Hello,

We inspect pipelines and power lines. We want an electric unmanned helicopter of our own that carries a steady, steerable video camera. Our workshop will put 40 a year into service, for our crews and two sister companies.

Ready to fly, it may weigh no more than 25 kg, because our licences end there. Of that, 5 kg must be payload, with the camera counted in. Our other sensors hang on M5 screws in two rows 106 mm apart, and belong close to the centre of gravity.

One charge must last for 1.5 hours of cruise, and we want 5 kW of drive power for climbs and gusts. The batteries must be 47 V, to suit our chargers. A crew should change them in the field within five minutes, without taking the rotor off.

The camera must look ahead and to both sides, and from 15 degrees above the horizon to straight down, without the aircraft turning.

It travels assembled in a van with a load floor of 2.95 m, so that is the limit over everything, including whatever turns. It lands on hardstanding and mown grass, and flies in dry weather between 0 and 40 °C. If the drive stops in the air, the crew must still be able to steer it to the ground.

We can spend about 14,000 euros on parts and assembly for each aircraft. It will be made by a small precision machine shop. They have no room for laying up laminates, and at this number we won't pay for injection moulds or dies.

Please tell us plainly where you can't meet a figure.

Regards,
Head of flight workshop

**Design reasoning**

**Lifting 25 kg for an hour and a half**

1. **A large, slow, two-blade rotor.** The weight is 25 × 9.81 = 245 N. A 2.6 m rotor sweeps 5.31 m², so ideal hover power is 245^1.5 / √(2 × 1.225 × 5.31) = 1.06 kW. With drag and losses I estimate 21 N m at 1000 rpm, or 2.2 kW. A 1.8 m rotor needs 1.54 kW even ideally. The battery holds 2 × 47 V × 23 Ah = 2.16 kWh, which over 1.5 hours gives 1.44 kW for everything. Two blades park fore and aft in the van; a third would stick out sideways.

2. **The tail rotor runs under the main one.** With the discs one behind the other and 30 mm between them, the length is 2600 + 30 + 350 = 2980 mm, which is too long. I put the tail shaft 1190 mm behind the mast and 225 mm below the rotor. The length becomes 1300 + 1190 + 175 = 2665 mm. The price is a small gap between the discs, so acetal rings stop the head's teeter at half a degree.

**From 10,000 rpm to 1000**

3. **A belt, then a gear.** The motor gives its power at 10,000 rpm. One gear stage from a 17-tooth pinion of module 2 would need a wheel of 340 mm, almost the width of the 372 mm shell. Instead, a 20 to 50 tooth belt and a 17 to 68 tooth gear pair share the 10 to 1.
   - Before losses and the tail's share, full power is 48 N m at the mast and 4.8 N m at the motor. At 280 rpm/V and 145 A the motor gives 9.55 / 280 × 145 = 4.9 N m.
   - The countershaft carries 12 N m; its freewheel is rated for 17.
   - The main gear is acetal against steel. Tooth load is 48 / 0.068 = 706 N. Over a 20 mm face, with a form factor of 0.43, that is 41 MPa at peak and 18 MPa in hover. Acetal's fatigue strength is about 30 MPa at room temperature and less when warm, so full power uses up the gear's life.

4. **The tail is driven from behind the freewheel.** A separate tail motor would fail with the main battery, just when the crew needs to steer. A 32 to 18 tooth belt runs through the boom, so the turning rotor still drives the tail at 7110 rpm. Holding 48 N m takes at most 48 / 1.19 = 40 N; I estimate that the tail gives 47 N.

**A frame without laminates**

5. **Plates carry, skins only cover.** A load-bearing shell would need laminating. Two 2 mm sides of 7075 aluminium, cut to a truss, stand 124 mm apart. Milled 12 mm decks join them and hold the bearings. A dowelled 3 mm bulkhead keeps the bores in line. The shell can then be 1.2 mm vacuum-formed ASA, whose simple tools suit 40 a year and the price.

6. **Two battery modules under the mast.** One pack would be a 9 kg lift; each module weighs 4.5 kg. They lie end to end on rails, centred 5 mm behind the mast, so they hardly shift the balance. They slide forward and lift out ahead of the motor. The hood also comes off forward, under the blades. Six M5 threads in the rails, in rows 106 mm apart, take the sensors.

**Holding and steering the blades**

7. **The head.** I estimate a pull of 5 kN from each blade at 1000 rpm. A 12 mm steel spindle joins both grips, so the pulls cancel in it, and rubber dampers hold it in the hub. At its M8 threads the section is π/4 × (12² − 8²) = 63 mm², which gives 80 MPa; the M8 end bolts see 5000 / 36.6 = 137 MPa. The 6 mm blade bolt works in double shear: 5000 / (2 × 28.3) = 88 MPa. These sums leave out bending and fatigue, which have to be worked out before release. Blades are laminated spruce, which the shop can rout. Aluminium straps, bonded and riveted to the roots, bring the pull to the bolts. A brass bar in the nose moves the centre of mass forward against flutter.

8. **Three servos under the swashplate.** I allow 4 N m to turn each blade. On a 30 mm arm that is 133 N, so two blades that pull the same way load each of three servos with 89 N. On a 25 mm horn this takes 2.2 N m; the servo is rated for 2.5 and peaks at 5. If the blades pull opposite ways, one servo briefly sees 2 × 133 × 60 / (3 × 52) = 102 N, or 2.6 N m.

**A clear view from the nose**

9. **The camera hangs ahead of the skids.** Under the belly it would look into them on both sides. The ball sits 426 mm ahead of the mast. Skid tips 20 mm behind its axis and 130 mm beside it would be only 9 degrees off a sideways view, so the skids turn up right ahead of their front feet and end 68 mm behind that axis. When the camera looks sideways and down at a tip, 159 mm across, the tip is atan(68 / 159) = 23 degrees off the middle. The zoom is therefore set to go no wider than 45 degrees. The front feet reach 304 mm ahead of the mast, twice the 151 mm to each side, so the aircraft would still tip sideways before it tips over its nose. Pan is endless, and tilt runs from +20 to −100 degrees. Geared motors would add backlash to the picture, so both axes are direct. Their continuous 0.15 N m holds 1 kg up to 15 mm off its axis, and the camera must be balanced within that.

**Keeping the controls alive**

10. **Power and signals part ways.** At 5 kW the battery gives at least 5000 / 47 = 106 A, through a 150 A fuse, a master switch and a pull-out loop. Once it has sagged to 42 V, its current nears the motor's own 4.8 × 280 / 9.55 = 141 A. A 125 A fuse would bear that only for a short time, and a climb could stop the drive. Switch and loop are rated for 150 A too. At that current a metre of hot 16 mm² cable gives off 150² × 0.0015 = 34 W. I estimate that this warms it by 75 degrees, so the insulation is silicone for 180 °C. The controls have their own 10 A fuse and a backup pack, so stopping the motor leaves the servos live. Heavy cables run mainly on the right of the frame and signals mainly on the left. A 60 mm fan blows on the motor and its controller.

**Making 40 a year**

- Frame sides, bulkhead, fin and gear arches: laser-cut 7075, so one sheet program replaces a tool.
- Decks, head and control levers: milled 7075. The lower deck's two bearing seats are bored in one set-up.
- Mast, spindle and shafts: 42CrMo4 steel, turned, the mast and spindle also ground.
- Shells and boom fairing: vacuum-formed ASA, trimmed on the router.
- Ducts, pods, tabs and camera cheeks: sintered nylon, for hollow shapes without moulds.
- Main blades in spruce and tail blades in ash: routed from laminated blanks.
- Boom and skids: aluminium tube, sawn or bent.
- Bought: motor, controller, servos, batteries, belts, pulleys, bearings, freewheel, camera and radio.

**Assembly and service**

1. Build the gears and both endless belts between the decks, then dowel on the bulkhead.
2. Add the sides with their electronics. Fit the motor on its sliding deck, tension the belt, and fit the fan.
3. Slide the boom and tail case over the tail belt, and tension it by sliding the boom.
4. Fit landing gear, belly pod, camera and harness.
5. Add swashplate, head and links.
6. Close the fairing, fit fin and tail rotor, then close the shells.
7. Load the battery, bolt on the blades, balance and track them, and fit the hood.

For a battery change, switch off and pull the motor's loop, turn the rotor crosswise, undo five hood screws and two latch screws, and unplug the leads.

**Check against the brief**

- 25 kg with 5 kg of payload: **missed on my present estimate**. The budget is 21.5 kg with the camera, which leaves 3.5 kg. My tally with metal frame, wooden blades and harness is nearer 24.5 kg, which leaves 0.5 kg. This is the price of doing without laminates; the first aircraft must be weighed. At least 24.5 − 21.5 = 3 kg must come off. Bought carbon sheet and tube could save part of it, which has to be worked out; would you otherwise accept less payload?
- Sensor screws: thread and rows met, six M5 at 106 mm. The belly's openings leave at least 10 mm round the axis of each; shorter ones would hide the left rear screw behind the skin and crowd the front two. The screws stand from 75 mm ahead of the mast to 120 mm behind it; how close that is to the centre of gravity has to be worked out from the tally.
- 1.5 hours: to be tested, at a cruise of 800 rpm. Hover alone would empty the battery in under an hour.
- 5 kW: met at the motor's shaft, by its rating, for short climbs and gusts; continuously the drive gives 36 N m at the mast, or 3.8 kW. The motor's torque margin of 3% leaves little for belt and gear losses, so 5 kW at the mast isn't shown. The losses must be worked out and tested; if they take more than the margin, the motor must be stronger.
- 47 V: met.
- Five-minute battery change: to be tested.
- Camera angles: met by the camera's travel, +20 to −100 degrees with endless pan. The view to the sides is clear of the skids in a picture up to 45 degrees wide, to which the zoom is set: it reaches 22.5 degrees from its middle, and the tips lie 23 degrees off. I measured from the pan axis; the lens lies ahead of it, which adds room. How steady the picture is must be tested in flight.
- 2.95 m: met, 2.67 m.
- Hardstanding and mown grass: to be tested. The camera ball clears the ground by only 50 mm, and touches it once the nose dips 21 degrees.
- 0 to 40 °C, dry: to be tested. The openings for cooling would let rain in.
- Steering without drive: provided by freewheel, tail belt and backup pack; to be tested.
- No laid-up laminates, injection moulds or dies: met. The skins still need simple forming tools, and the blades glued-up wooden blanks, which must be bought in ready glued.
- 14,000 euros: not costed; parts and assembly must be priced before release. Formed skins, wooden blades, laser-cut plates and bought drive parts serve it.

Two more weak spots are mine. Standing at flat pitch, the discs are 44 mm apart; teeter takes 11 and blade droop an estimated 13, which leaves 20. In flight, 24 degrees of pitch lowers the trailing edge by 25 mm from the blade's axis, so 50 − 25 − 11 = 14 mm remain before the blade bends. That needs a careful test. So does the acetal gear's life at full power.

A blade in the tail rotor brings the aircraft down, so the mast must be longer, by a length worked out from the blade's worst downward bend, at full tilt of the swashplate and in a hard landing. A stripped gear also cuts the tail off from the rotor, so the test must set the hours after which it is replaced. If those are too few, the gear needs a wider face or steel teeth.

**Open points, not yet in the model that follows**

- These hold up release: longer mast, gear hours, the 3 kg, the centre of gravity, bending and fatigue in the head, power at the mast and the price.

design.py (build123d, millimetres) builds the pieces and their assembly, and ends with product, the parts list, where each made piece names the folder of its shop programs. Part 1 of 5:

FILE: design.py
"""Electric unmanned helicopter: two-blade flybarless rotor, belt-driven tail, camera ball under the nose.

The mast stands on the origin, the nose points to -y, and the aircraft's left is +x.
"""
import functools
import math
from bisect import bisect

from build123d import *


# Threads and standard parts
PITCH = {2: 0.4, 2.5: 0.45, 3: 0.5, 4: 0.7, 5: 0.8, 6: 1.0, 8: 1.25}
CLEAR = {2: 2.4, 2.5: 2.9, 3: 3.4, 4: 4.5, 5: 5.5, 6: 6.6}
LEAD_IN, EDGE_BREAK = 0.4, 0.3
B6002, B6801, B6800, B6805, B6807 = (15, 32, 9), (12, 21, 5), (10, 19, 5), (25, 37, 7), (35, 47, 7)  # bore, outside, width
B608, B688, B686, CSK15 = (8, 22, 7), (8, 16, 5), (6, 13, 5), (15, 35, 11)
THRUST_MAIN, THRUST_TAIL = (12, 26, 9), (6, 14, 5)
TIGHT, BOND = 0.01, 0.03  # the interference of N7 bores and m5 journals; the play of seats that take retaining compound
DECK_BORE, GRIP_BORE, GIMBAL_BORE, CASE_BORE, STUB_BORE, STEADY_BORE = (round(size[1] - TIGHT, 2) for size in (B6002, B6801, B6805, B688, B686, B608))
DOWEL_TIGHT, DOWEL_SLIP = 2.98, 3.02  # reamed for 3 mm dowel pins
COUNTER_SEAT, SLIDER_SEAT, GIMBAL_SEAT = (size[0] + TIGHT for size in (B6002, B6800, B6805))
SWASH_SEAT, SWASH_BORE, SLIDER_BORE = B6807[0] - BOND, B6807[1] + BOND, B6800[1] + BOND
MOTOR_KEY, CLUTCH_KEY, WHEEL_KEY = (2.2, 3, 3, 20), (5.6, 3, 5, 10), (16.9, 2, 2, 10)  # DIN 6885: radius of its floor, height, width, length
BALL_D, BALL_W, EYE_D, EYE_W, LINK_END = 7, 8, 10, 3.6, 22  # M3 ball link
EYE_BORE = EYE_D - TIGHT  # grips a pivot ball's race
BUSH_D, BUSH_L, BUSH_FLANGE, LEVER_T = 5, 4.2, 1, 4

# Shell: an egg whose outlines swell from nose and stern by these powers (plan, crown, keel)
NOSE_Y, WIDEST_Y, STERN_Y = -550, 20, 350
HALF_WIDTH, CROWN_Z, WAIST_Z, KEEL_Z, NOSE_Z, STERN_Z = 186, 547, 346, 179, 317, 403
FORE_POWERS, AFT_POWERS, SECTION_POWERS = (2.25, 2.3, 2.1), (1.9, 1.9, 2.1), (2.1, 2.7)
SKIN, SEAM_GAP, LIP, CENTRE_GAP = 1.2, 1, 1, 0.1
GLUE, BEDDING = 0.1, 0.3  # the bond line, and how far pedestal and pitot fairing stand off the skins in their resin
HOOD_RAKE, HOOD_LENGTH = 6.4, 668  # the hood's own frame starts under its nose and rises aft
HOOD_ORIGIN = (0, NOSE_Y, 313)
SEAM = [(-30, -9), (0, -4), (25, 1), (79, 13), (128, 22), (187, 29), (253, 29), (354, 19), (463, 6), (538, -1), (596, 4), (640, 13), (668, 31), (680, 44)]  # along and above that frame
MAST_OPENING = (-12, 42, 64)  # centres of its two ends, radius
MAST_GATE = 88  # the opening runs out aft, so that the hood comes off forward under the blades
HOOD_SCREWS_YZ, NOSE_SCREW_Z = [(-191, 381), (96, 420)], 322
SHELL_POSTS = [(-161, 351, 109), (-54, 294, 109), (-226, 321, 101), (-409, 321, 56), (58, 291, 109), (106, 326, 109)]  # y, z, length
PROUD_POSTS = (1, 4, 5)  # these end in dome nuts
DIMPLE_R = 5
VENT_AT, VENT_D = (-69, 313), 7  # the static vent in the right shell
CAP_AT, CAP_D, CAP_H, CAP_RECESS = (145, 467), 40, 4, (8, 2)
CAP_HOLE = 25
CHIN_CUT = [(-570, 264), (-500, 262, 80), (-440, 252, 120), (-383, 229, 80), (-340, 213, 40), (-268, 213, 20), (-200, 170), (-570, 170)]
POD_CUT = [(-270, 160), (-204, 193, 30), (-80, 193, 30), (-20, 160)]
ARCH_CUT = [(-2, 160), (66, 192, 30), (136, 200, 20), (164, 160)]  # runs aft past the left rear hard point
LOOP_CUT = [(-94, 160), (-2, 197, 30), (90, 203, 40), (150, 228, 20), (184, 228, 20), (262, 192), (262, 160)]
INLET_Y, INLET_Z, INLET_D, INLET_BORE, INLET_MOUTH = -131, 242, 82, 66, 160
INLET_CUT = [(-86, 199, 20), (-86, 288, 42), (-200, 296, 40), (-232, 250, 40), (-196, 203, 16)]
INLET_SINK = (-137, 246, 38, 134, 30)  # centre, floor radius, floor's distance from the middle, flare
FAN, FAN_HOLES, FAN_AT, DUCT_WALL, DUCT_FLANGE = (60, 60, 25), 50, (-98, -122, 292), 1.5, 3
RISER, RISER_X, RISER_Z, DUCT_BEND, SPOUT_D, SPOUT_Z = (30, 42), -109, (365, 462), 30, 18, 402

# Boom fairing: y, half width, underside, top
FAIRING = [(280, 50, 342, 483), (450, 48, 347, 482), (620, 43, 352, 476), (900, 33, 361, 460), (1100, 27, 368, 449), (1180, 26, 370, 445),
           (1215, 24, 371, 442), (1240, 19, 376, 436), (1255, 11, 388, 425)]
FAIRING_POWER = 3
FAIRING_WINDOW = [(1270, 376), (1156, 376, 5), (1134, 432, 5), (1270, 432)]
FORMERS_Y, FORMER_T, ROD_GUIDES_Y = (330, 700, 1060), 5, (515, 880)
ANTENNA_Y, PEDESTAL_R, PEDESTAL_Z, ANTENNA_R, ANTENNA_H = 455, 46, (438, 490), 44, 17
PITOT_Z, PITOT_D, PITOT_Y = 277, 10, (-533, -558)
RIM_LAND, PITOT_TAIL = 1.2, -513  # pedestal and pitot fairing end in a blunt rim, which the bedding resin fairs into the skin
PITOT_WAY, PITOT_HOSE = (1, 1, 0.3), 3

# Frame
IN, PLATE, DECK, SPINE, BAR = 62, 2, 12, 22, 7
OUT = IN + PLATE
LOWER_Z, MOTOR_Z, TOP_Z = 358, 452, 498  # undersides of the decks
REAR_BAR, BULKHEAD_T, BULKHEAD_SCREW_X, BULKHEAD_DOWEL_X = 109, 3, 40, 28
DOWEL_FLOAT = 1  # so much longer than wide is the slot for each deck's left dowel
BAR_SLOT_W, BAR_SLOT_HALF, BAR_SLOT_X = 8, 22, (18, 46)  # lightening slots in the decks' cross bars: one in the middle, or one to each side
LOWER_BARS, MOTOR_BARS, CLUTCH_BARS, TOP_BARS = (-15, REAR_BAR), (-135, -82), (66, REAR_BAR), (9, REAR_BAR)
HORN_NOTCH = (26, 6)  # in the clutch deck, under the rear servo's link
BELT_SLOT = 6  # the motor deck's travel in the side plates
FRAME_POSTS = [(-110, 354.5), (170, 354.5), (201, 290), (-425, 345)]
POST_D = 8
SIDE_OUTLINE = [(-452, 255, 6), (-452, 345, 15), (-335, 425, 30), (-160, 470, 20), (-134, 470, 3), (-122, 458, 4), (-95, 458, 4), (-95, 470, 3),
                (-42, 470, 8), (-32, 512, 8), (122, 512, 8), (136, 454, 8), (272, 454, 6),
                (272, 335, 20), (196, 226, 15), (105, 200, 10), (66, 200, 10), (50, 214, 10), (-85, 214, 10), (-105, 196, 10), (-158, 196, 10), (-180, 214, 10),
                (-262, 214, 8), (-274, 200, 6), (-303, 200, 6), (-360, 255, 10)]
SIDE_WINDOWS = [[(-440, 284), (-440, 338), (-402, 284)], [(-396, 283), (-396, 367), (-332, 411), (-332, 353), (-260, 353)], [(-362, 283), (-238, 347), (-238, 232), (-311, 232)],
                [(-312, 366), (-312, 406), (-238, 406), (-238, 366)], [(-326, 416), (-226, 441), (-226, 416)], [(-225, 240), (-225, 275), (-175, 275), (-175, 240)],
                [(-213, 311), (-213, 327), (-203, 339), (-66, 342), (-66, 286), (-188, 286)], [(-216, 363), (-216, 441), (-148, 457), (-148, 363)], [(-126, 366), (-126, 442), (-84, 442), (-84, 366)],
                [(-63, 374), (-63, 420), (-42, 446), (44, 446), (44, 374)], [(-42, 266), (-42, 353), (94, 353), (22, 266)], [(63, 265), (130, 343), (189, 343), (189, 265)],
                [(60, 375), (60, 446), (122, 446), (152, 414), (152, 375)], [(178, 386), (178, 440), (250, 440), (250, 386)], [(54, 468), (54, 494), (108, 494), (114, 468)],
                [(213, 284), (213, 362), (260, 362), (260, 340)], [(-79, 240), (-79, 257), (8, 257), (8, 240)], [(28, 240), (28, 257), (120, 257), (120, 240)],
                [(140, 240), (140, 255), (194, 255), (194, 240)]]
BATTERY, BATTERY_Y, BATTERY_Z = (116, 192, 116), 5, 234  # one of two modules, which meet at that y
BATTERY_FRONT, BATTERY_BAY = BATTERY_Y - BATTERY[1], 156  # drawn so far forward, a module lifts out ahead of the motor
RAIL_Y, RAIL_X, RAIL_Z, RAIL_SCREWS_Y = (-296, 190), 48, (224, 240), (-210, -60, 40, 160)
RAIL_POCKET, RAIL_POCKETS_Y = (10, 7.5), [(-280, -218), (-177, -103), (-52, 32), (68, 112), (128, 152), (168, 186)]  # width and depth, from below, between the threads
BATTERY_KEY, KEY_X, KEY_Y = (6, 7), 53, (-176, -156, -140, -120)  # the rebate along a module's right edge, and the key on the right rail that runs in it
PAYLOAD_X, PAYLOAD_Y = 53, (-75, 60, 120)  # M5 hard points in the rails, reached through the belly's openings
LATCH_T, LATCH_H, LATCH_X, LATCH_PAD, PAD_SQUEEZE = 10, 22, 53, (40, 20, 5), 1.5
LATCH_Y = BATTERY_FRONT + PAD_SQUEEZE - LATCH_PAD[2] - LATCH_T / 2
CONTROLLER_AT, CONTROLLER_HOLES, FUSE_AT, FUSE_HOLES = (-275, 386), (90, 38), (-105, 410), 60
BACKUP_AT = (-105, 374)
POWER_BOARD, BOARD_T, BOARD_GAP = (104, 52), 1.6, 8
PILOT_Y, PILOT_BOARD, PILOT_HOLES, PILOT_COVER_H, PILOT_MOUNT = 213, (84, 64), (74, 54), 12, 8

# Landing gear
TRACK, SKID_Z, SKID_D, SKID_WALL, SKID_Y, SKID_BEND, SKID_CURL, SKID_TIP, SKID_TOE = 302, 9, 14, 1.5, (148, -306), 42, 58, 20, 24  # short in front, out of the camera's sideways view
ARCHES_Y, ARCH_T, ARCH_TOP, SPLAY = (86, -288), 8, 224, 27
ARCH_SCREWS_Z, ARCH_TOE, ARCH_CROTCH = (208, 218), 7, (26, 206)
STRUT_T, STRUT_W, STRUT_SPAN, STRUT_SCREWS = 5, (32, 46), (12.5, 192), (113, 164)  # measured up the strut from the skid's axis
FOOT_R, FOOT_L, FOOT_TAB, FOOT_SCREWS, FOOT_PITCH, FOOT_SLIT = 9, 32, 25, 19, 10, (-4, -3)

# Belly pod and arming loops
POD_Y, POD_R, POD_Z, POD_POSTS, POD_POST_L = -140, 58, (133, 167), (54, 45), 55
POD_SCREWS = [(0, 52), (37, -37), (-37, -37)]
POD_GROMMETS, GROMMET = [(-30, -26), (-30, 26), (47, 0)], (8, 12, 15)  # bore, groove, flange
SWITCH_Z, SWITCH_X, ALTIMETER_X = 150, -37, 14
LOOP_X, LOOPS, LOOP_SPAN, LOOP_D = -96, [(36, 206), (142, 216)], 60, 8  # y and top of each loop
HOLDER_Z, HOLDER_SCREWS = (216, 226), [(18, 252), (130, 252)]

# Main drive
MAST_D, MAST_BORE, MAST_Z = 15, 9, (361, 630)
MAST_LAND, MAST_LAND_Z = MAST_D - 0.04, 512  # above its bearings the mast is ground to a sliding fit in the swashplate's ball
MODULE, GEAR_TEETH, PINION_TEETH, BACKLASH = 2, 68, 17, 0.15
COUNTER_Y = MODULE * (GEAR_TEETH + PINION_TEETH) / 2
GEAR_Z, GEAR_W, GEAR_WEB, GEAR_BOLT_R, GEAR_PIN_Z = 377, 20, 8, 22, 403
MOTOR_Y, MOTOR_BOLT_R, MOTOR_BELT_Z, MOTOR_BELT_W = -108.5, 15, 438, 20
STEADY_Z, STEADY_X, STEADY_ARM = (408, 416), 32, (10, 4)  # the plate with the motor shaft's outer bearing
MOTOR_TEETH, WHEEL_TEETH, TAIL_FRONT_TEETH, TAIL_REAR_TEETH = 20, 50, 32, 18
TAIL_BELT_W, CLUTCH_Z, HALL_Y, MAGNET_R = 9, 432, 50, 61.5

# Servos and swashplate
SERVO_Z, HORN, HORN_BALL, SERVO_SHIFT, SERVO_HOLES = 478, 25, 17, 10, (48, 10)  # 40 x 20 standard servo case
HORN_RIG, HORN_SWING = 6, 35  # at flat pitch the horns hang so far under level, which is 5 degrees of collective; they swing so far about level
BRACKET_T, BRACKET_EDGE, BRACKET_SCREWS = 6, 20, 28
SWASH_Z, SWASH_R, SWASH_TOP_R, UNIBALL = 553, 52, 30, (15, 30, 16, 10)  # GE15FW: bore, outside, ball and ring widths
UNIBALL_SEAT = UNIBALL[1] + BOND
GUIDE_Y, GUIDE_T, GUIDE_W, GUIDE_TOP, GUIDE_PIN_D, ROLLER_D, GUIDE_SCREWS = 80, 6, 18, 588, 4, 6.5, 11

# Rotor head, measured along the blade from the mast
ROTOR_R, SPINDLE_Z, ROTOR_PHASE = 1300, 640, -2.5
HUB_W, HUB_L, HUB_TOP, SKIRT, HUB_BOLT_Z = 32, 22, 17, (24, 32, 56), -22
DAMPER_D, DAMPER_L, SPINDLE_D = 20, 8, 12
TEETER_RING_L, TEETER_BORE, TEETER_PLAY = 4, 12.4, 0.1  # the stop outside each damper, and the room at its face for the grip to rock
TEETER = round(math.degrees(math.atan((TEETER_BORE - SPINDLE_D) / 2 / HUB_L)), 2)
GRIP_Y, BARREL, FORK, FORK_SLOT, BLADE_BOLT = (23, 60, 74, 116), 34, 42, 28, 98
GRIP_SEATS = (48.5, 54)  # the outer bearing and the thrust bearing start here
SPINDLE_END = GRIP_SEATS[1] + THRUST_MAIN[2]
ARM_SCREWS, ARM_END, ARM_T = (34.5, 44.5), 51.5, 12  # the screws stand between the bearing seats
DRIVER_Z, DRIVER_PIVOT = 590, -11.5
ROOT_T, ROOT_R, SPACER_D, LAG_STOPS = 16, 22, 36, (95, 90)
FORK_PLAY = 0.2  # between a finished root and its fork; the blade's bolt draws the cheeks up to it
ROOT_BUSH_D, ROOT_RIVETS, ROOT_RIVET = 12, (34, 54, 74), (4, 20)  # from the bolt; the rivets' diameter and grip
BALANCE_X, BALANCE_Y, BALANCE_Z, BALANCE_W = 14.5, (560, 1100), (-3.8, 1.2), 8  # an 8 x 5 brass bar in the nose of the blade's outer half
BLADE_L = ROTOR_R - BLADE_BOLT
BLADE = [(-26, 42, -70, 34), (20, 38, -70, 28), (50, 29, -64, 21), (90, 25, -62, 18), (150, 24, -61, 12), (1110, 24, -61, 12), (1135, 20, -61, 11),
         (1160, 10, -61, 8), (1185, -10, -61, 6), (BLADE_L, -38, -60, 3)]  # y from the bolt, leading edge, trailing edge, thickness

# Tail
BOOM_Z, BOOM_D, BOOM_WALL, BOOM_Y = 415, 48, 1.5, (150, 1140)  # its first bending mode, 21 Hz, lies between one and two beats a turn of the rotor
BRIDGES_Y, BRIDGE_T, BRIDGE_TOP, BRIDGE_SCREWS_Z, CLAMP_X, CLAMP_EAR, CLAMP_SLIT = (165, 262), 10, 452, (432, 446), 30.5, 11.5, 3.2
TAIL_Y, TAIL_X, TAIL_R, TAIL_PHASE, TAIL_SHAFT_D = 1190, -85, 175, 57, 8
CASE_HALF, CASE_SLOT, CASE_END, CASE_SPIGOT, SPIGOT_D, CASE_SCREWS_Y = 16, 10, 1218, 30, BOOM_D - 2 * BOOM_WALL - 0.3, (1117, 1133)
CASE_D, CASE_BODY = 40, -40  # the body behind the flange, and where it starts from the shaft
TAIL_BELT_X, REAR_PULLEY_SCREW = 3.5, 6  # the belt runs left of the middle, the pulley's hub lies right of it
TAIL_GRIP_Y, TAIL_GRIP, TAIL_BOLT, TAIL_ROOT_T, TAIL_ROOT_R, TAIL_ARM, TAIL_LINK = (8, 25, 30, 53), 18, 44, 6, 11, 14, 24
TAIL_FORK, TAIL_SLOT, TAIL_BUSH_D, TAIL_RIVETS, TAIL_RIVET = 22, 14.4, 7, (16, 28), (3, 9)
TAIL_BLADE = [(-14, 20, -40, 14), (10, 17, -38, 11), (36, 14, -32, 7.5), (60, 14, -32, 5), (100, 14, -32, 4), (114, 9, -31, 3.5), (TAIL_R - TAIL_BOLT - 2, -16, -26, 2)]
SLIDER_X, CRANK_Y, CRANK_Z, PUSHROD_X, TAIL_SERVO_Y = -48, 1165, 393.5, -17, 228
PUSHROD_Z = CRANK_Z - LEVER_T / 2 - BALL_W / 2
CRANK_SCREWS = 11
FIN_X, FIN_T, FIN_SCREWS_Y = 28, 2, (1174, 1208)
FIN_FRONT, FIN_TOP, FIN_BACK, FIN_FOOT = (1120, 375), (1298, 526), (1245, 370), (1286, 155)

# Gimbal, heights from the middle of the ball
GIMBAL_Y, GIMBAL_Z, PAN, TILT = -426, 118, -45, -4
BALL_R, NECK_R, DRUM_R, DRUM_HALF, WINDOW_D = 75, 62, 67.5, 32, 46
YOKE_Z, HOUSING_Z, RING_Z, RING_R, RING_SCREW_R = (71, 87), (87.6, 134), (110, 114), 74.5, 68
MOUNT_ANGLES, MOUNT_H, TRAY_Z = (-9.5, 9.5, 135, -135), 25, 257
TRAY_SCREWS, TRAY_Y, TRAY_H, TRAY_BEND = [(-435, 272), (-372, 272)], (-499, -450, -357), 23, 2
CHEEK_X, ARM_W, YOKE_SCREWS = 32.5, 10, (-32, 0, 32)
CHEEK_SCREWS = [(42, 60), (54, 0)]  # y of the arm's edge, and height
TORQUE_MOTOR = (25, 34, 50, 10)  # frameless: bore, gap, outside, width
STATOR_BORE, ROTOR_SEAT = TORQUE_MOTOR[2] + BOND, TORQUE_MOTOR[0] - BOND
PAN_BEARINGS_Z, PAN_MOTOR_Z, GIMBAL_BOARD_Z, LID_T, LID_SCREW_R, BOARD_SCREW_R, GIMBAL_BOARD_R = (88, 100), 107, 126.4, 3, 56, 40, 47
CAMERA, CAMERA_HOLES, WINDOW_SCREW_R = (56, 88, 54), (60, 36), 28.5
TILT_RANGE, TILT_STOP_R, TILT_SLOT = (-100, 20), 23.5, (4, 3)  # a pin on the drum runs in an arc slot of this width and depth in the arm

X, Y, Z = Vector(1, 0, 0), Vector(0, 1, 0), Vector(0, 0, 1)
UP, DOWN = (Align.CENTER, Align.CENTER, Align.MIN), (Align.CENTER, Align.CENTER, Align.MAX)
BOTH = (-1, 1)


# ---------------------------------------------------------------- drawing aids

def sin(degrees):
    return math.sin(math.radians(degrees))


def cos(degrees):
    return math.cos(math.radians(degrees))


def at(point, way=Z, across=None):
    """A place whose z points along way: out of a hole, toward a screw's head."""
    way = Vector(way).normalized()
    across = Vector(across) if across is not None else (X if abs(way.X) < 0.9 else Y)
    return Location(Plane(origin=Vector(point), x_dir=across - way * across.dot(way), z_dir=way))


def ring_of(count, radius, z=0, first=0):
    return [(radius * cos(first + 360 * k / count), radius * sin(first + 360 * k / count), z) for k in range(count)]


def corners(width, height):
    return [(i * width / 2, j * height / 2) for i in BOTH for j in BOTH]


def outline(points, radius=0):
    """A flat face through (x, y) or (x, y, corner radius)."""
    ends = []
    for k, point in enumerate(points):
        here, r = Vector(*point[:2]), point[2] if len(point) > 2 else radius
        back, on = ((Vector(*points[i % len(points)][:2]) - here).normalized() for i in (k - 1, k + 1))
        half = back.get_angle(on) / 2
        ends.append([here + back * r * cos(half) / sin(half), here + (back + on).normalized() * r * (1 / sin(half) - 1), here + on * r * cos(half) / sin(half)] if r else [here])
    edges = []
    for corner, following in zip(ends, ends[1:] + ends[:1]):
        edges += [Edge.make_three_point_arc(*corner)] if len(corner) > 1 else []
        edges.append(Edge.make_line(corner[-1], following[0]))
    face = Face(Wire(edges))
    return face if face.normal_at().Z > 0 else -face


def mirrored(half):
    """The whole outline of a piece that is symmetric about x = 0."""
    return half + [(-p[0], *p[1:]) for p in reversed(half)]


def chamfered(profile):
    """A turned profile of (radius, z) or (radius, z, chamfer) as plain corners."""
    points = []
    for k, point in enumerate(profile):
        here = Vector(*point[:2])
        cuts = [here + (Vector(*profile[i % len(profile)][:2]) - here).normalized() * point[2] for i in (k - 1, k + 1)] if len(point) > 2 else [here]
        points += [(p.X, p.Y) for p in cuts]
    return points


def half_section(profile):
    return Plane.XZ * outline(chamfered(profile))


def sleeve(bore, outside, length, edge=0.2):
    return [(bore / 2, 0), (outside / 2, 0, edge), (outside / 2, length, edge), (bore / 2, length)]


def plain_bar(d, start, end, edge):
    return [(0, start), (d / 2, start, edge), (d / 2, end, edge), (0, end)]


def octagon(across, flat):
    return outline(mirrored([(flat / 2, -across / 2), (across / 2, -flat / 2), (across / 2, flat / 2), (flat / 2, across / 2)]))


def hole(d, depth):
    Cylinder(d / 2, depth, align=DOWN, mode=Mode.SUBTRACT)


def tapped(d, depth):
    """A blind thread, with its core drilled three pitches deeper."""
    hole(d, depth)
    hole(round((d - PITCH[d]) * 20) / 20, depth + 3 * PITCH[d])


def seat(d, depth):
    """A bore that takes a fit, with its lead-in."""
    hole(d, depth)
    Cone(d / 2, d / 2 + LEAD_IN, LEAD_IN, align=DOWN, mode=Mode.SUBTRACT)


def countersunk(d, depth):
    """For an ISO 10642 head."""
    hole(CLEAR[d], depth)
    Cone(d / 2, 1.12 * d, 0.62 * d, align=DOWN, mode=Mode.SUBTRACT)


def gear_outline(teeth):
    """Involute teeth of 20 degrees; a tooth lies on +x."""
    pitch = MODULE * teeth / 2
    base, tip, root = pitch * cos(20), pitch + MODULE, pitch - 1.25 * MODULE
    involute = lambda r: math.degrees(math.tan(a := math.acos(min(base / r, 1))) - a)
    half = lambda r: 90 / teeth - math.degrees(BACKLASH / 2 / pitch) + involute(pitch) - involute(r)
    start = max(base, root)
    edges = []
    for k in range(teeth):
        spot = lambda r, side, turn=360 * k / teeth: Vector(r * cos(turn + side * half(r)), r * sin(turn + side * half(r)))
        for side in BOTH:
            edges.append(Edge.make_three_point_arc(*(spot(r, side) for r in (start, (start + tip) / 2, tip))))
            edges += [Edge.make_line(spot(root, side), spot(start, side))] if start > root else []
        edges += [Edge.make_line(spot(tip, -1), spot(tip, 1)), Edge.make_line(spot(root, 1), spot(root, -1, 360 * (k + 1) / teeth))]
    return Face(Wire(edges))


# ---------------------------------------------------------------- shell and fairing

HOOD = Pos(HOOD_ORIGIN) * Rot(HOOD_RAKE, 0, 0)


def station(y, inset=0.0):
    """Half width, keel, widest line and crown of the egg at y."""
    fore = y < WIDEST_Y
    t = min(abs(y - WIDEST_Y) / (abs((NOSE_Y if fore else STERN_Y) - WIDEST_Y) - inset), 1)
    plan, crown, keel = (math.sqrt(1 - t ** power) for power in (FORE_POWERS if fore else AFT_POWERS))
    end = NOSE_Z if fore else STERN_Z
    return (HALF_WIDTH - inset) * plan, end + (KEEL_Z + inset - end) * keel, end + (WAIST_Z - end) * (1 - t * t), end + (CROWN_Z - inset - end) * crown


def breadth(section, z, powers):
    """How far a section reaches from the middle at height z."""
    half, low, mid, high = section
    power, height = (powers[0], high - mid) if z > mid else (powers[1], mid - low)
    return half * max(1 - (abs(z - mid) / height) ** power, 0) ** (1 / power) if half else 0


def egg_x(y, z, inset=0.0):
    return breadth(station(y, inset), z, SECTION_POWERS)


def rib(y, section, powers):
    half, low, mid, high = section
    points = []
    for k in range(32):
        c, s = cos(angle := (k + 0.5) * 360 / 32 - 90), sin(angle)
        r = (abs(c) ** powers[s < 0] + abs(s) ** powers[s < 0]) ** (-1 / powers[s < 0])
        points.append((half * r * c, y, mid + (high - mid if s > 0 else mid - low) * r * s))
    return Wire([Edge.make_spline(points, periodic=True, parameters=list(range(33)))])


def egg_ribs(inset):
    fore = [WIDEST_Y + (NOSE_Y + inset - WIDEST_Y) * cos(a) for a in (1, 3, *range(6, 91, 6))]
    aft = [WIDEST_Y + (STERN_Y - inset - WIDEST_Y) * sin(a) for a in (*range(9, 82, 9), 87)]
    return [rib(y, station(y, inset), SECTION_POWERS) for y in fore + aft]


@functools.cache
def egg(inset=0.0):
    return Solid.make_loft(egg_ribs(inset))


def on_egg(start, way):
    """The place where a line from inside leaves the shell, with z square to the skin."""
    skin = egg().faces().sort_by(SortBy.AREA)[-1]
    point = max((p for p, _ in skin.find_intersection_points(Axis(start, way))), key=lambda p: p.dot(way))
    normal = skin.normal_at(point)
    return at(point, normal if normal.dot(way) > 0 else -normal, normal.cross(Z) * (-1 if normal.dot(way) > 0 else 1))


@functools.cache
def hood_screws():
    return [on_egg((0, y, z), X * side) for y, z in HOOD_SCREWS_YZ for side in BOTH] + [on_egg((0, -400, NOSE_SCREW_Z), -Y)]


@functools.cache
def right_ports():
    """The vent's and the cap's holes, each with its diameter."""
    return [(on_egg((0, y, z), -X), d) for (y, z), d in ((VENT_AT, VENT_D), (CAP_AT, CAP_HOLE))]


@functools.cache
def seam_points():
    curve = Edge.make_spline(SEAM)
    return [curve @ (k / 600) for k in range(601)]


def seam_height(along):
    """The hood's rim in its own frame; it is flat where the curve dips under that frame."""
    points = seam_points()
    a, b = points[(k := min(bisect([p.X for p in points], along), len(points) - 1)) - 1], points[k]
    return max(a.Y + (b.Y - a.Y) * (along - a.X) / (b.X - a.X), 0)


def above_seam(rise=0.0, end=HOOD_LENGTH):
    """The side view of all that lies above the seam, in the hood's frame."""
    with BuildSketch() as view:
        with BuildLine():
            curve = Spline([(along, up + rise) for along, up in SEAM])
            Polyline(curve @ 1, (SEAM[-1][0], 300), (SEAM[0][0], 300), curve @ 0)
        make_face()
        add(outline([(-30, rise), (end, rise), (end, 300), (-30, 300)]), mode=Mode.INTERSECT)
    return view.sketch


@functools.cache
def hood_rim():
    """The trim line of the hood from above: a lip just outside the skin."""
    side = []
    for angle in (2, 5, 9, 14, 20, 27, 35, 44, 54, 65, 76, 86, 93, 98, 102, 104):
        along = WIDEST_Y - NOSE_Y - (WIDEST_Y - NOSE_Y + LIP) * cos(angle) + 1
        point = (HOOD * Pos(0, along, seam_height(along))).position
        side.append((egg_x(point.Y, point.Z, -LIP), along))
    side = [p for p in side if p[1] < SEAM[-1][0] + 20]
    with BuildSketch() as plan:
        with BuildLine():
            curve = Spline([(-x, y) for x, y in reversed(side)] + side)
            Line(curve @ 1, curve @ 0)
        make_face()
    return plan.sketch


def mast_opening():
    """The hood's opening from above, in its own frame."""
    front, back = ((HOOD.inverse() * Pos(0, y, CROWN_Z)).position.Y for y in MAST_OPENING[:2])
    with BuildSketch() as plan:
        with Locations((0, (front + back) / 2)):
            SlotCenterToCenter(back - front, 2 * MAST_OPENING[2], rotation=90)
        with Locations((0, back)):
            Rectangle(MAST_GATE, HOOD_LENGTH + 16 - back, align=(Align.CENTER, Align.MIN))
    return plan.sketch


def make_hood():
    with BuildPart() as lip:
        extrude(Pos(0, 0, -10) * hood_rim(), 100, dir=Z)
        extrude(Plane.YZ * above_seam(SKIN, SEAM[-1][0]), 250, both=True, mode=Mode.SUBTRACT)
    with BuildPart() as hood:
        add(HOOD.inverse() * egg())
        add(lip.part)
        extrude(Plane.YZ * above_seam(), 250, both=True, mode=Mode.INTERSECT)
        add(HOOD.inverse() * egg(SKIN), mode=Mode.SUBTRACT)
        extrude(Pos(0, 0, 60) * mast_opening(), 200, dir=Z, mode=Mode.SUBTRACT)
        with Locations(*[HOOD.inverse() * place * Pos(0, 0, 2) for place in hood_screws()]):
            hole(CLEAR[3], 6)
    return hood.part


def fairing_section(y, inset=0.0):
    """The fairing's section at y, between its rows."""
    k = min(max(bisect([row[0] for row in FAIRING], y), 1), len(FAIRING) - 1)
    half, low, high = (a + (b - a) * (y - FAIRING[k - 1][0]) / (FAIRING[k][0] - FAIRING[k - 1][0]) for a, b in zip(FAIRING[k - 1][1:], FAIRING[k][1:]))
    return half - inset, low + inset, (low + high) / 2, high - inset


def fairing_ribs(inset, start):
    return [rib(y, fairing_section(y, inset), [FAIRING_POWER] * 2) for y in (start, *(row[0] for row in FAIRING[1:-1]), FAIRING[-1][0] - inset)]


@functools.cache
def fairing(inset=0.0, start=FAIRING[0][0]):
    return Solid.make_loft(fairing_ribs(inset, start), ruled=True)


def stern_cut():
    """The side view of the stern opening, which follows the fairing with a gap."""
    def clearance(y, z):
        return egg_x(y, z, SKIN) - breadth(fairing_section(y, -SEAM_GAP - 0.5), z, [FAIRING_POWER] * 2)
    edge = [(next(y / 4 for y in range(1100, 1410) if clearance(y / 4, z) <= 0), z) for z in (355, 375, 403, 430, 455, 472, 480)]
    with BuildSketch() as view:
        with BuildLine():
            curve = Spline(edge)
            Polyline(curve @ 1, (edge[-1][0] - 6, 500), (380, 500), (380, 290), (edge[0][0] - 16, 290), curve @ 0)
        make_face()
        fillet(view.vertices().sort_by_distance(curve @ 1)[0], 10.5)
    return view.sketch


def shell_cuts(side):
    """The side views (y, z) of all that is routed out of a side shell: those open to the rim, then the closed ones."""
    with BuildSketch() as hood_room:
        add(above_seam(-SEAM_GAP, HOOD_LENGTH + SEAM_GAP))
        fillet(hood_room.vertices().group_by(Axis.X)[-1].sort_by(Axis.Y)[0], 10.5)
    raked = Pos(*HOOD_ORIGIN[1:]) * Rot(0, 0, HOOD_RAKE) * hood_room.sketch
    return [raked, stern_cut(), outline(CHIN_CUT), outline(POD_CUT), outline(LOOP_CUT if side < 0 else ARCH_CUT)], [outline(INLET_CUT)] * (side < 0)


def shell_sinks(side, grow=0.0):
    """The dimples for the posts and the dish round the inlet; grow moves their faces into the shell."""
    sinks = [(y, z, DIMPLE_R, OUT + length + SKIN, 45) for y, z, length in SHELL_POSTS] + [INLET_SINK] * (side < 0)
    feet = [r + grow * (1 - sin(flare)) / cos(flare) for _, _, r, _, flare in sinks]
    return [at((side * (floor - grow), y, z), X * side) * Solid.make_cone(foot, foot + 60 * sin(flare) / cos(flare), 60) for (y, z, _, floor, flare), foot in zip(sinks, feet)]


def side_shell(side):
    """The left (1) or right (-1) shell."""
    with BuildPart() as room:
        add(egg(SKIN))
        add(shell_sinks(side, SKIN), mode=Mode.SUBTRACT)
    with BuildPart() as shell:
        add(egg())
        split(bisect_by=Plane((side * CENTRE_GAP, 0, 0), z_dir=X * side))
        add(shell_sinks(side), mode=Mode.SUBTRACT)
        for cut in sum(shell_cuts(side), []):
            extrude(Plane.YZ * cut, 250, both=True, mode=Mode.SUBTRACT)
        add(room.part, mode=Mode.SUBTRACT)
        with Locations(*[at((side * (OUT + length + SKIN + 0.5), y, z), X * side) for y, z, length in SHELL_POSTS]):
            hole(CLEAR[4], 3)
        if side > 0:
            with Locations(at((0, PITOT_Y[0], PITOT_Z), -Vector(PITOT_WAY))):
                hole(PITOT_HOSE + 0.5, 20)
        else:
            for place, d in right_ports():
                with Locations(place * Pos(0, 0, 1)):
                    hole(d, 5)
    return shell.part


def make_left_shell():
    return side_shell(1)


def make_right_shell():
    return side_shell(-1)


SHELL_CAP = [(0, -4), (CAP_HOLE / 2 - GLUE, -4, LEAD_IN), (CAP_HOLE / 2 - GLUE, 0), (CAP_D / 2, 0), (CAP_D / 2, 1), (CAP_D / 2 - 3, CAP_H - 1), (CAP_D / 4, CAP_H), (0, CAP_H)]


def make_shell_cap():
    with BuildPart() as cap:
        revolve(half_section(SHELL_CAP), Axis.Z)
        with Locations((0, 0, CAP_H)):
            hole(*CAP_RECESS)
    return cap.part


ANTENNA_NOTCH = [(ANTENNA_Y - 8, 500), (ANTENNA_Y - 8, 478, 5), (ANTENNA_Y + 8, 478, 5), (ANTENNA_Y + 8, 500)]
SHAFT_ACCESS_D = 10  # behind the fin, for the tail shaft's end screw


def fairing_half(side):
    with BuildPart() as half:
        add(fairing())
        split(bisect_by=Plane((side * CENTRE_GAP, 0, 0), z_dir=X * side))
        add(fairing(SKIN, FAIRING[0][0] - 5), mode=Mode.SUBTRACT)
        extrude(Plane.YZ * outline(FAIRING_WINDOW if side < 0 else ANTENNA_NOTCH), 80, both=True, mode=Mode.SUBTRACT)
        if side > 0:
            with Locations(*[at((40, y, BOOM_Z), X) for y in FIN_SCREWS_Y]):
                hole(7, 30)
            with Locations(at((40, TAIL_Y, BOOM_Z), X)):
                hole(SHAFT_ACCESS_D, 30)
    return half.part


def make_left_fairing():
    return fairing_half(1)


def make_right_fairing():
    return fairing_half(-1)


ROD_EYE, ROD_SLOT = (PUSHROD_X - 0.5, PUSHROD_Z - BOOM_Z), (6.5, 4)


def former(y):
    """Carries the fairing on the boom and guides the pushrod"""
    with BuildPart() as piece:
        loft([Pos(0, -y, -BOOM_Z) * Face(rib(y + d, fairing_section(y + d, SKIN + GLUE), [FAIRING_POWER] * 2)) for d in (-FORMER_T / 2, FORMER_T / 2)])
        with BuildSketch(Plane.XZ):
            Circle(BOOM_D / 2 + 0.1)
            with Locations(ROD_EYE):
                SlotOverall(*ROD_SLOT)
            half, low, _, high = fairing_section(y)
            if high - BOOM_Z > 50:
                with Locations((0, (high - BOOM_Z + BOOM_D / 2) / 2 - 1), (2, (low - BOOM_Z - 32) / 2 + 2)):
                    SlotOverall(half, (high - BOOM_Z) / 3)
        extrude(amount=FORMER_T, both=True, mode=Mode.SUBTRACT)
    return piece.part


def make_front_former():
    return former(FORMERS_Y[0])


def make_middle_former():
    return former(FORMERS_Y[1])


def make_rear_former():
    return former(FORMERS_Y[2])


def make_rod_guide():
    """Keeps the pushrod from buckling between two formers"""
    with BuildPart() as guide:
        with BuildSketch(Plane.XZ):
            Circle(BOOM_D / 2 + 2)
            with Locations(Vector(ROD_EYE) * 0.8):
                SlotCenterToCenter(0.4 * math.hypot(*ROD_EYE), 11, rotation=math.degrees(math.atan2(ROD_EYE[1], ROD_EYE[0])))
            Circle(BOOM_D / 2 + 0.1, mode=Mode.SUBTRACT)
            with Locations(ROD_EYE):
                SlotOverall(*ROD_SLOT, mode=Mode.SUBTRACT)
        extrude(amount=FORMER_T, both=True)
    return guide.part


def pedestal_rim():
    """The side view of all that lies under the line where the fairing leaves the pedestal's wall its land."""
    def height(y):
        reach, section = math.sqrt((PEDESTAL_R - RIM_LAND) ** 2 - y * y), fairing_section(ANTENNA_Y + y, -GLUE)
        half, _, mid, high = section
        return mid + (high - mid) * (1 - (reach / half) ** FAIRING_POWER) ** (1 / FAIRING_POWER) + BEDDING - PEDESTAL_Z[1]
    with BuildSketch() as view:
        with BuildLine():
            curve = Spline([(y, height(y)) for y in range(-36, 37, 6)])
            Polyline(curve @ 1, (36, -60), (-36, -60), curve @ 0)
        make_face()
    return view.sketch


def make_antenna_pedestal():
    low, top = PEDESTAL_Z
    with BuildPart() as pedestal:
        Cylinder(PEDESTAL_R, top - low, align=DOWN)
        with Locations((0, 0, -3)):
            hole(2 * PEDESTAL_R - 8, top - low)
        add(Pos(0, -ANTENNA_Y, BEDDING - top) * fairing(-GLUE), mode=Mode.SUBTRACT)
        extrude(Plane.YZ * pedestal_rim(), PEDESTAL_R + 1, both=True, mode=Mode.SUBTRACT)
        hole(14, 20)
    return pedestal.part


def make_pitot_fairing():
    with BuildPart() as blister:
        for y, half, low, high in ((-500, 20, 264, 308), (-528, 15, 266, 300), (-544, 7.5, 269.5, 285)):
            with BuildSketch(Plane.XZ.offset(PITOT_Y[0] - y)):
                with Locations((0, (low + high) / 2 - PITOT_Z)):
                    Ellipse(half, (high - low) / 2)
        loft()
        add(Pos(0, -PITOT_Y[0], -PITOT_Z - BEDDING) * egg(), mode=Mode.SUBTRACT)
        split(bisect_by=Plane.XZ.offset(PITOT_Y[0] - PITOT_TAIL))
        with Locations(at((0, -20, 0), -Y)):
            hole(PITOT_D + 0.2, 20)
        with Locations(at((0, 0, 0), -Vector(PITOT_WAY)) * Pos(0, 0, 2)):
            hole(PITOT_HOSE + 0.5, 20)
    return blister.part


TAB = (14, 7, 26, 7, 200)  # width, above and below its screw, thickness, radius of its face


def make_hood_tab():
    width, above, below, thick, radius = TAB
    with BuildPart() as tab:
        with BuildSketch(Plane.YZ):
            with Locations((0, -radius)):
                Circle(radius)
            add(outline([(-below, 1), (-below, -thick), (above, -thick), (above, 1)]), mode=Mode.INTERSECT)
        extrude(amount=width / 2, both=True)
        hole(4, thick)
    return tab.part


def make_nose_tab():
    with BuildPart() as tab:
        with Locations((0, -9, 3)):
            Box(24, 32, 15, align=DOWN)
        add((hood_screws()[-1] * Pos(0, 0, -SKIN - GLUE)).inverse() * egg(SKIN + GLUE), mode=Mode.INTERSECT)
        with Locations((0, 0, 1)):
            hole(4, 14)
    return tab.part


INLET_SCREWS = ring_of(3, 37, first=30)
FAN_BORE, FAN_SCREWS = FAN[0] - 0.4 - 2 * DUCT_WALL, corners(FAN_HOLES, FAN_HOLES)


def make_cooling_inlet():
    """Closed at the frame; the air turns up into the fan, which stands on its stack."""
    length, outside, bore = INLET_MOUTH - OUT, INLET_D / 2, INLET_BORE / 2
    stack = at((INLET_Y - FAN_AT[1], FAN_AT[2] - INLET_Z, -FAN_AT[0] - OUT), Y)
    with BuildPart() as inlet:
        revolve(half_section([(0, 0), (outside, 0), (outside, length, 1.5), (0, length)]), Axis.Z)
        with Locations(stack):
            Cylinder(FAN[0] / 2 - 0.2, FAN_AT[2] - INLET_Z, align=DOWN)
        extrude(stack * plain(*FAN[:2], 3), -12)
        revolve(half_section([(0, DUCT_WALL), (bore, DUCT_WALL), (bore, 10), (outside - 2, 16), (outside - 2, length - 16), (bore, length - 10), (bore, length - 1), (bore + 1, length),
                              (0, length)]), Axis.Z, mode=Mode.SUBTRACT)
        with Locations(stack):
            hole(FAN_BORE, FAN_AT[2] - INLET_Z - 2)
            with Locations(*FAN_SCREWS):
                hole(2.3, 12)
        with Locations(*[at(p, -Z) for p in INLET_SCREWS]):
            hole(2.3, 9)
    return inlet.part


DUCT_AT = Vector(FAN_AT) + Z * FAN[2]


def duct_run(inset):
    """Up from the fan, beside the frame, and round a bend toward the motor."""
    x, (low, high), (width, depth) = RISER_X - DUCT_AT.X, (z - DUCT_AT.Z for z in RISER_Z), RISER
    riser = Pos(x, 0) * plain(width - 2 * inset, depth - 2 * inset, 8 - inset)
    with BuildPart() as run:
        loft([Pos(0, 0, DUCT_FLANGE) * plain(FAN[0] - 0.4 - 2 * inset, FAN[1] - 0.4 - 2 * inset, 29 - inset), Pos(0, 0, low) * riser], ruled=True)
        extrude(Pos(0, 0, low) * riser, high - low)
        revolve(Pos(0, 0, high) * riser, Axis((x + DUCT_BEND, 0, high), Y), 90)
        extrude(run.faces().filter_by(Plane.YZ).sort_by(Axis.Z)[-1], -OUT - 2 - RISER_X - DUCT_BEND + inset)
    return run.part


def make_cooling_duct():
    """Blows on the motor's can, and through its spout along the speed controller's fins; the air leaves by the mast opening"""
    spout = at((RISER_X + 2 - DUCT_AT.X, 4 - RISER[1] / 2, SPOUT_Z - DUCT_AT.Z), (0.2, -1, -0.1))
    with BuildPart() as duct:
        extrude(plain(*FAN[:2], 3), DUCT_FLANGE)
        add(duct_run(0))
        with Locations(spout):
            Cylinder(SPOUT_D / 2, 45, align=UP)
        add(duct_run(DUCT_WALL), mode=Mode.SUBTRACT)
        with Locations(spout * Pos(0, 0, 45)):
            hole(SPOUT_D - 2 * DUCT_WALL, 47)
        with Locations((0, 0, DUCT_FLANGE)):
            hole(FAN_BORE - 0.4, DUCT_FLANGE)
            with Locations(*FAN_SCREWS):
                hole(CLEAR[3], DUCT_FLANGE)
    return duct.part


# ---------------------------------------------------------------- frame

def on_sides(spots, x=OUT, inward=False, sides=BOTH):
    """Places on the side plates, from (y, z); heads outside unless inward."""
    return [at((side * x, y, z), X * (-side if inward else side)) for side in sides for y, z in spots]


def about(centre, offsets):
    return [(centre[0] + a, centre[1] + b) for a, b in offsets]


DECK_SCREWS = [(y, z + DECK / 2) for z, bars in ((LOWER_Z, LOWER_BARS), (MOTOR_Z, CLUTCH_BARS), (TOP_Z, TOP_BARS)) for y in bars]
TENSION_SCREWS = [(y, MOTOR_Z + DECK / 2) for y in MOTOR_BARS]
BRIDGE_SCREWS = [(y, z) for y in BRIDGES_Y for z in BRIDGE_SCREWS_Z]
ARCH_SCREWS = [(y, z) for y in ARCHES_Y for z in ARCH_SCREWS_Z]
RAIL_SCREW_Z = RAIL_Z[0] + 6
RAIL_SCREWS = [(y, RAIL_SCREW_Z) for y in RAIL_SCREWS_Y]
CONTROLLER_SCREWS = about(CONTROLLER_AT, corners(*CONTROLLER_HOLES))
FUSE_SCREWS, BACKUP_SCREWS = (about(centre, [(side * FUSE_HOLES / 2, 0) for side in BOTH]) for centre in (FUSE_AT, BACKUP_AT))
BULKHEAD_Y, BULKHEAD_ROWS = REAR_BAR + BAR, [z + DECK / 2 for z in (LOWER_Z, MOTOR_Z, TOP_Z)]
STEADY_POSTS = [(side * STEADY_X, y) for y in MOTOR_BARS for side in BOTH]
TAIL_SERVO_Z = PUSHROD_Z - HORN_BALL
TAIL_BRACKET_SCREWS = [(TAIL_SERVO_Y + SERVO_SHIFT + side * BRACKET_SCREWS / 2, TAIL_SERVO_Z + BRACKET_T / 2) for side in BOTH]
SWASH_BALLS = [Vector(p) for p in ring_of(3, SWASH_R, SWASH_Z, first=90)]  # rear, right, left
SERVO_AXES = [(Vector(HORN_BALL, SWASH_R + HORN, SERVO_Z), -X), *((Vector(side * IN, -SWASH_R / 2 + HORN, SERVO_Z), X * -side) for side in BOTH)]
BRACKETS = [at(point + Y * SERVO_SHIFT + way * BRACKET_T / 2, way, Y * way.X) for point, way in SERVO_AXES]
TOP_BRACKET_SCREWS = [(place.position.X, place.position.Y + side * BRACKET_SCREWS / 2) for place in BRACKETS for side in BOTH]


def make_side_plate():
    """Left and right are alike."""
    with BuildPart() as plate:
        with BuildSketch():
            add(outline(SIDE_OUTLINE))
            add([outline(window, 6) for window in SIDE_WINDOWS], mode=Mode.SUBTRACT)
            with Locations((SERVO_AXES[1][0].Y + SERVO_SHIFT, SERVO_Z)):
                RectangleRounded(60, 24, 3, mode=Mode.SUBTRACT)
            with Locations((INLET_Y, INLET_Z)):
                Circle(INLET_BORE / 2 - 3, mode=Mode.SUBTRACT)
            with Locations(*DECK_SCREWS, *BRIDGE_SCREWS, *ARCH_SCREWS, *RAIL_SCREWS, *FRAME_POSTS, *TRAY_SCREWS, *FUSE_SCREWS, *BACKUP_SCREWS, *[p[:2] for p in SHELL_POSTS]):
                Circle(CLEAR[4] / 2, mode=Mode.SUBTRACT)
            with Locations(*TENSION_SCREWS):
                SlotCenterToCenter(BELT_SLOT, CLEAR[4], mode=Mode.SUBTRACT)
            with Locations(*CONTROLLER_SCREWS, *TAIL_BRACKET_SCREWS, *HOLDER_SCREWS, *about((INLET_Y, INLET_Z), [(p[0], p[1]) for p in INLET_SCREWS])):
                Circle(CLEAR[3] / 2, mode=Mode.SUBTRACT)
        extrude(amount=PLATE)
    return plate.part


def deck_plan(bars):
    """A spine with a cross bar out to the side plates at each y."""
    half = []
    for y in bars:
        half += [(SPINE, y - BAR, 8), (IN, y - BAR), (IN, y + BAR), (SPINE, y + BAR, 8)]
    return outline(mirrored(half[1:-1]))


def bar_slots(middle, sides=()):
    """Lightens a deck: one slot in the middle of the first cross bars, and one to each side in the others."""
    inner, outer = BAR_SLOT_X
    with BuildSketch() as slots:
        with Locations(*[(0, y) for y in middle]):
            SlotOverall(2 * BAR_SLOT_HALF, BAR_SLOT_W)
        for y in sides:
            with Locations(*[(side * (inner + outer) / 2, y) for side in BOTH]):
                SlotOverall(outer - inner, BAR_SLOT_W)
    return slots.sketch


def deck_edges(bars):
    return on_sides([(y, DECK / 2) for y in bars], IN)


def deck_back(x):
    return [at((side * x, BULKHEAD_Y, DECK / 2), Y) for side in BOTH]


def make_lower_deck():
    with BuildPart() as deck:
        extrude(deck_plan(LOWER_BARS), DECK)
        with Locations((0, 0, DECK), (0, COUNTER_Y, DECK)):
            seat(DECK_BORE, B6002[2])
            hole(26, DECK)
        with Locations((0, HALL_Y, DECK)):
            hole(3, DECK)
        with BuildSketch():
            with Locations((0, 32)):
                RectangleRounded(34, 24, 6)
            add(bar_slots([REAR_BAR], LOWER_BARS[:1]))
        extrude(amount=DECK, mode=Mode.SUBTRACT)
        with Locations(*deck_back(BULKHEAD_SCREW_X)):
            tapped(4, 8)
        with Locations(*deck_back(BULKHEAD_DOWEL_X)):
            hole(DOWEL_TIGHT, 8)
        with Locations(*deck_edges(LOWER_BARS)):
            tapped(4, 11)
    return deck.part


MOTOR_SCREWS = [(x, y + MOTOR_Y) for x, y, _ in ring_of(4, MOTOR_BOLT_R, first=45)]
MOTOR_SINK = 5


def make_motor_deck():
    """Slides in the side plates to set the belt's tension, and lifts out with the motor."""
    with BuildPart() as deck:
        extrude(deck_plan(MOTOR_BARS), DECK)
        extrude(bar_slots(MOTOR_BARS), DECK, mode=Mode.SUBTRACT)
        with Locations((0, MOTOR_Y, DECK)):
            hole(11, DECK)
        with Locations(*[at((x, y, 0), -Z) for x, y in MOTOR_SCREWS]):
            hole(8, MOTOR_SINK)
            hole(CLEAR[4], DECK)
        with Locations(*[(x, y, DECK) for x, y in STEADY_POSTS]):
            hole(4, DECK)
        with Locations(*deck_edges(MOTOR_BARS)):
            tapped(4, 11)
    return deck.part

def make_motor_steady():
    """Carries the motor shaft's end in a bearing that lies between its shoulder and the pulley. It finds its place on the shaft before its screws are tightened."""
    height, (width, thick) = STEADY_Z[1] - STEADY_Z[0], STEADY_ARM
    ends = [(x, y - MOTOR_Y) for x, y in STEADY_POSTS]
    with BuildPart() as steady:
        with BuildSketch(Plane.XY.offset(height - thick)) as plan:
            Circle(16.5)
            for x, y in ends[:2]:
                SlotCenterToCenter(2 * math.hypot(x, y), width, rotation=math.degrees(math.atan2(y, x)))
            fillet([v for v in plan.vertices() if abs(math.hypot(v.X, v.Y) - 16.5) < 1e-4 and abs(v.Y) > 1], 4.5)
        extrude(amount=thick)
        Cylinder(14.5, height, align=UP)
        with Locations((0, 0, height)):
            seat(STEADY_BORE, B608[2])
            hole(18, height)
        with Locations(*[(x, y, height) for x, y in ends]):
            hole(CLEAR[4], thick)
    return steady.part


def make_bulkhead():
    """Dowelled to the backs of three decks: it lines up their bearings, and keeps the frame from racking. A deck's right dowel places it, and its left one, in a slot, holds it level."""
    with BuildPart() as bulkhead:
        with BuildSketch():
            add(outline(mirrored([(IN - 2, LOWER_Z - 2), (IN - 2, TOP_Z + DECK + 2)]), 4))
            add([outline(mirrored([(half, low + DECK), (half, high - 1)]), 4) for half, low, high in ((42, LOWER_Z, MOTOR_Z), (48, MOTOR_Z + 1, TOP_Z))], mode=Mode.SUBTRACT)
            with Locations(*[(side * BULKHEAD_SCREW_X, z) for z in BULKHEAD_ROWS for side in BOTH]):
                Circle(CLEAR[4] / 2, mode=Mode.SUBTRACT)
            with Locations(*[(-BULKHEAD_DOWEL_X, z) for z in BULKHEAD_ROWS]):
                Circle(DOWEL_SLIP / 2, mode=Mode.SUBTRACT)
            with Locations(*[(BULKHEAD_DOWEL_X, z) for z in BULKHEAD_ROWS]):
                SlotCenterToCenter(DOWEL_FLOAT, DOWEL_SLIP, mode=Mode.SUBTRACT)
        extrude(amount=BULKHEAD_T)
    return bulkhead.part


def make_clutch_deck():
    with BuildPart() as deck:
        extrude(deck_plan(CLUTCH_BARS), DECK)
        extrude(bar_slots([REAR_BAR], CLUTCH_BARS[:1]), DECK, mode=Mode.SUBTRACT)
        extrude(Pos(0, CLUTCH_BARS[0] - BAR) * plain(HORN_NOTCH[0], 2 * HORN_NOTCH[1], 5.5), DECK, mode=Mode.SUBTRACT)
        with Locations(at((0, COUNTER_Y, 0), -Z)):
            seat(DECK_BORE, B6002[2])
            hole(26, DECK)
        with Locations(*deck_back(BULKHEAD_SCREW_X)):
            tapped(4, 8)
        with Locations(*deck_back(BULKHEAD_DOWEL_X)):
            hole(DOWEL_TIGHT, 8)
        with Locations(*deck_edges(CLUTCH_BARS)):
            tapped(4, 11)
    return deck.part


def make_top_deck():
    front, back = TOP_BARS
    with BuildPart() as deck:
        with BuildSketch():
            add(outline(mirrored([(14, -22, 6), (26, front - 20, 8), (IN, front - 20), (IN, front + 20), (SPINE, front + 20, 8), (SPINE, back - BAR, 8), (IN, back - BAR), (IN, back + BAR)])))
            with Locations((-34, front + 1), (34, front + 1)):
                RectangleRounded(24, 28, 6, mode=Mode.SUBTRACT)
            with Locations((0, SWASH_R - 3)):
                RectangleRounded(26, 34, 6, mode=Mode.SUBTRACT)
            add(bar_slots([REAR_BAR]), mode=Mode.SUBTRACT)
        extrude(amount=DECK)
        with Locations(at((0, 0, 0), -Z)):
            seat(DECK_BORE, B6002[2])
            hole(26, DECK)
        with Locations(*[(x, y, DECK) for x, y in TOP_BRACKET_SCREWS], *[(side * GUIDE_SCREWS / 2, GUIDE_Y, DECK) for side in BOTH]):
            hole(CLEAR[3], DECK)
        with Locations(*deck_back(BULKHEAD_SCREW_X)):
            tapped(4, 8)
        with Locations(*deck_back(BULKHEAD_DOWEL_X)):
            hole(DOWEL_TIGHT, 8)
        with Locations(*deck_edges(TOP_BARS)):
            tapped(4, 11)
    return deck.part


def make_servo_bracket():
    with BuildPart() as bracket:
        with BuildSketch(Plane.XY.offset(-BRACKET_T / 2)):
            add(outline(mirrored([(20.5, 11.5, 2.5), (20.5, -10), (29, -10, 2), (29, 10, 3), (19, BRACKET_EDGE)])))
        extrude(amount=BRACKET_T)
        with Locations(*[(x, y, BRACKET_T / 2) for x, y in corners(*SERVO_HOLES)]):
            hole(3, BRACKET_T)
        with Locations(*[at((side * BRACKET_SCREWS / 2, BRACKET_EDGE, 0), Y) for side in BOTH]):
            hole(3, 10)
    return bracket.part


def post(length):
    with BuildPart() as piece:
        revolve(half_section(plain_bar(POST_D, 0, length, 0.3)), Axis.Z)
        with Locations(at((0, 0, 0), -Z), at((0, 0, length))):
            tapped(4, 11)
    return piece.part


def make_frame_post():
    return post(2 * IN)


def make_long_shell_post():
    return post(SHELL_POSTS[0][2])


def make_middle_shell_post():
    return post(SHELL_POSTS[2][2])


def make_short_shell_post():
    return post(SHELL_POSTS[3][2])


RAIL_KEY = [(-x, y) for x, y in zip((BATTERY[0] / 2 + 0.5, KEY_X, KEY_X, BATTERY[0] / 2 + 0.5), KEY_Y)]


def battery_rail(side):
    (low, top), ledge = RAIL_Z, BATTERY[0] / 2 + 0.5
    with BuildPart() as rail:
        with BuildSketch(Plane.XZ.offset(-RAIL_Y[1])):
            add(outline([(side * x, z - low) for x, z in ((RAIL_X, low), (IN, low), (IN, top), (ledge, top), (ledge, BATTERY_Z), (RAIL_X, BATTERY_Z))]))
        extrude(amount=RAIL_Y[1] - RAIL_Y[0])
        if side < 0:
            extrude(outline(RAIL_KEY), top - low)
        with BuildSketch():
            for front, back in RAIL_POCKETS_Y:
                with Locations((side * (RAIL_X + IN) / 2, (front + back) / 2)):
                    SlotOverall(back - front, RAIL_POCKET[0], rotation=90)
        extrude(amount=RAIL_POCKET[1], mode=Mode.SUBTRACT)
        with Locations(*on_sides([(y, RAIL_SCREW_Z - low) for y in RAIL_SCREWS_Y], IN, sides=[side])):
            hole(4, IN - RAIL_X)
        with Locations(*[at((side * POD_POSTS[0], POD_Y + k * POD_POSTS[1], 0), -Z) for k in BOTH]):
            hole(4, BATTERY_Z - low)
        with Locations((side * LATCH_X, LATCH_Y, BATTERY_Z - low), *[(side * PAYLOAD_X, y, BATTERY_Z - low) for y in PAYLOAD_Y]):
            hole(5, BATTERY_Z - low)
    return rail.part


def make_left_rail():
    return battery_rail(1)


def make_right_rail():
    return battery_rail(-1)


def make_latch_bar():
    """Stands on the rails ahead of the battery; its two screws are reached from above."""
    with BuildPart() as bar:
        Box(BATTERY[0], LATCH_H, LATCH_T)
        with BuildSketch(Plane.XY.offset(-LATCH_T / 2)):
            with Locations((-33, 0), (33, 0)):
                SlotOverall(24, 12)
        extrude(amount=LATCH_T, mode=Mode.SUBTRACT)
        with Locations(*[at((side * LATCH_X, LATCH_H / 2, 0), Y) for side in BOTH]):
            hole(CLEAR[5], LATCH_H)
    return bar.part


def make_boom_bridge():
    """A collar round the boom, slit on the left."""
    top, foot, ear, ring = BRIDGE_TOP - BOOM_Z, BRIDGE_SCREWS_Z[0] - 6 - BOOM_Z, CLAMP_X + 5.5, BOOM_D / 2 + 4
    with BuildPart() as bridge:
        with BuildSketch(Plane.XY.offset(-BRIDGE_T / 2)):
            add(outline(mirrored([(11, -ring, 8), (27, -CLAMP_EAR, 5), (ear, -CLAMP_EAR, 1), (ear, top - 9, 4.5), (IN - 15, top - 9, 4.5), (IN - 15, foot, 2), (IN, foot), (IN, top)])))
            Circle(BOOM_D / 2, mode=Mode.SUBTRACT)
            with Locations((CLAMP_X, 0)):
                Rectangle(16, CLAMP_SLIT, mode=Mode.SUBTRACT)
        extrude(amount=BRIDGE_T)
        with Locations(at((CLAMP_X, top, 0), Y)):
            hole(CLEAR[4], top)
            hole(4, top + CLAMP_EAR + 1)
        with Locations(at((-CLAMP_X, top, 0), Y), *on_sides([(z - BOOM_Z, 0) for z in BRIDGE_SCREWS_Z], IN)):
            tapped(4, 11)
    return bridge.part


CLAMP_SCREWS = [(side * CLAMP_X, y) for y in BRIDGES_Y for side in BOTH]
PILOT_SCREWS = about((0, PILOT_Y), corners(*PILOT_HOLES))


def make_pilot_tray():
    with BuildPart() as tray:
        with BuildSketch():
            with Locations((0, sum(BRIDGES_Y) / 2)):
                RectangleRounded(88, BRIDGES_Y[1] - BRIDGES_Y[0] + BRIDGE_T, 6)
                RectangleRounded(52, 72, 8, mode=Mode.SUBTRACT)
            with Locations(*CLAMP_SCREWS):
                Circle(CLEAR[4] / 2, mode=Mode.SUBTRACT)
            with Locations(*PILOT_SCREWS):
                Circle(CLEAR[3] / 2, mode=Mode.SUBTRACT)
        extrude(amount=PLATE)
    return tray.part


def board(outline_face, holes, others=()):
    with BuildPart() as piece:
        extrude(outline_face, BOARD_T)
        with Locations(*[(x, y, BOARD_T) for x, y in holes]):
            hole(3.2, BOARD_T)
        for x, y, d in others:
            with Locations((x, y, BOARD_T)):
                hole(d, BOARD_T)
    return piece.part


def plain(width, height, radius):
    return outline([(i * width / 2, j * height / 2) for i, j in ((-1, -1), (1, -1), (1, 1), (-1, 1))], radius)
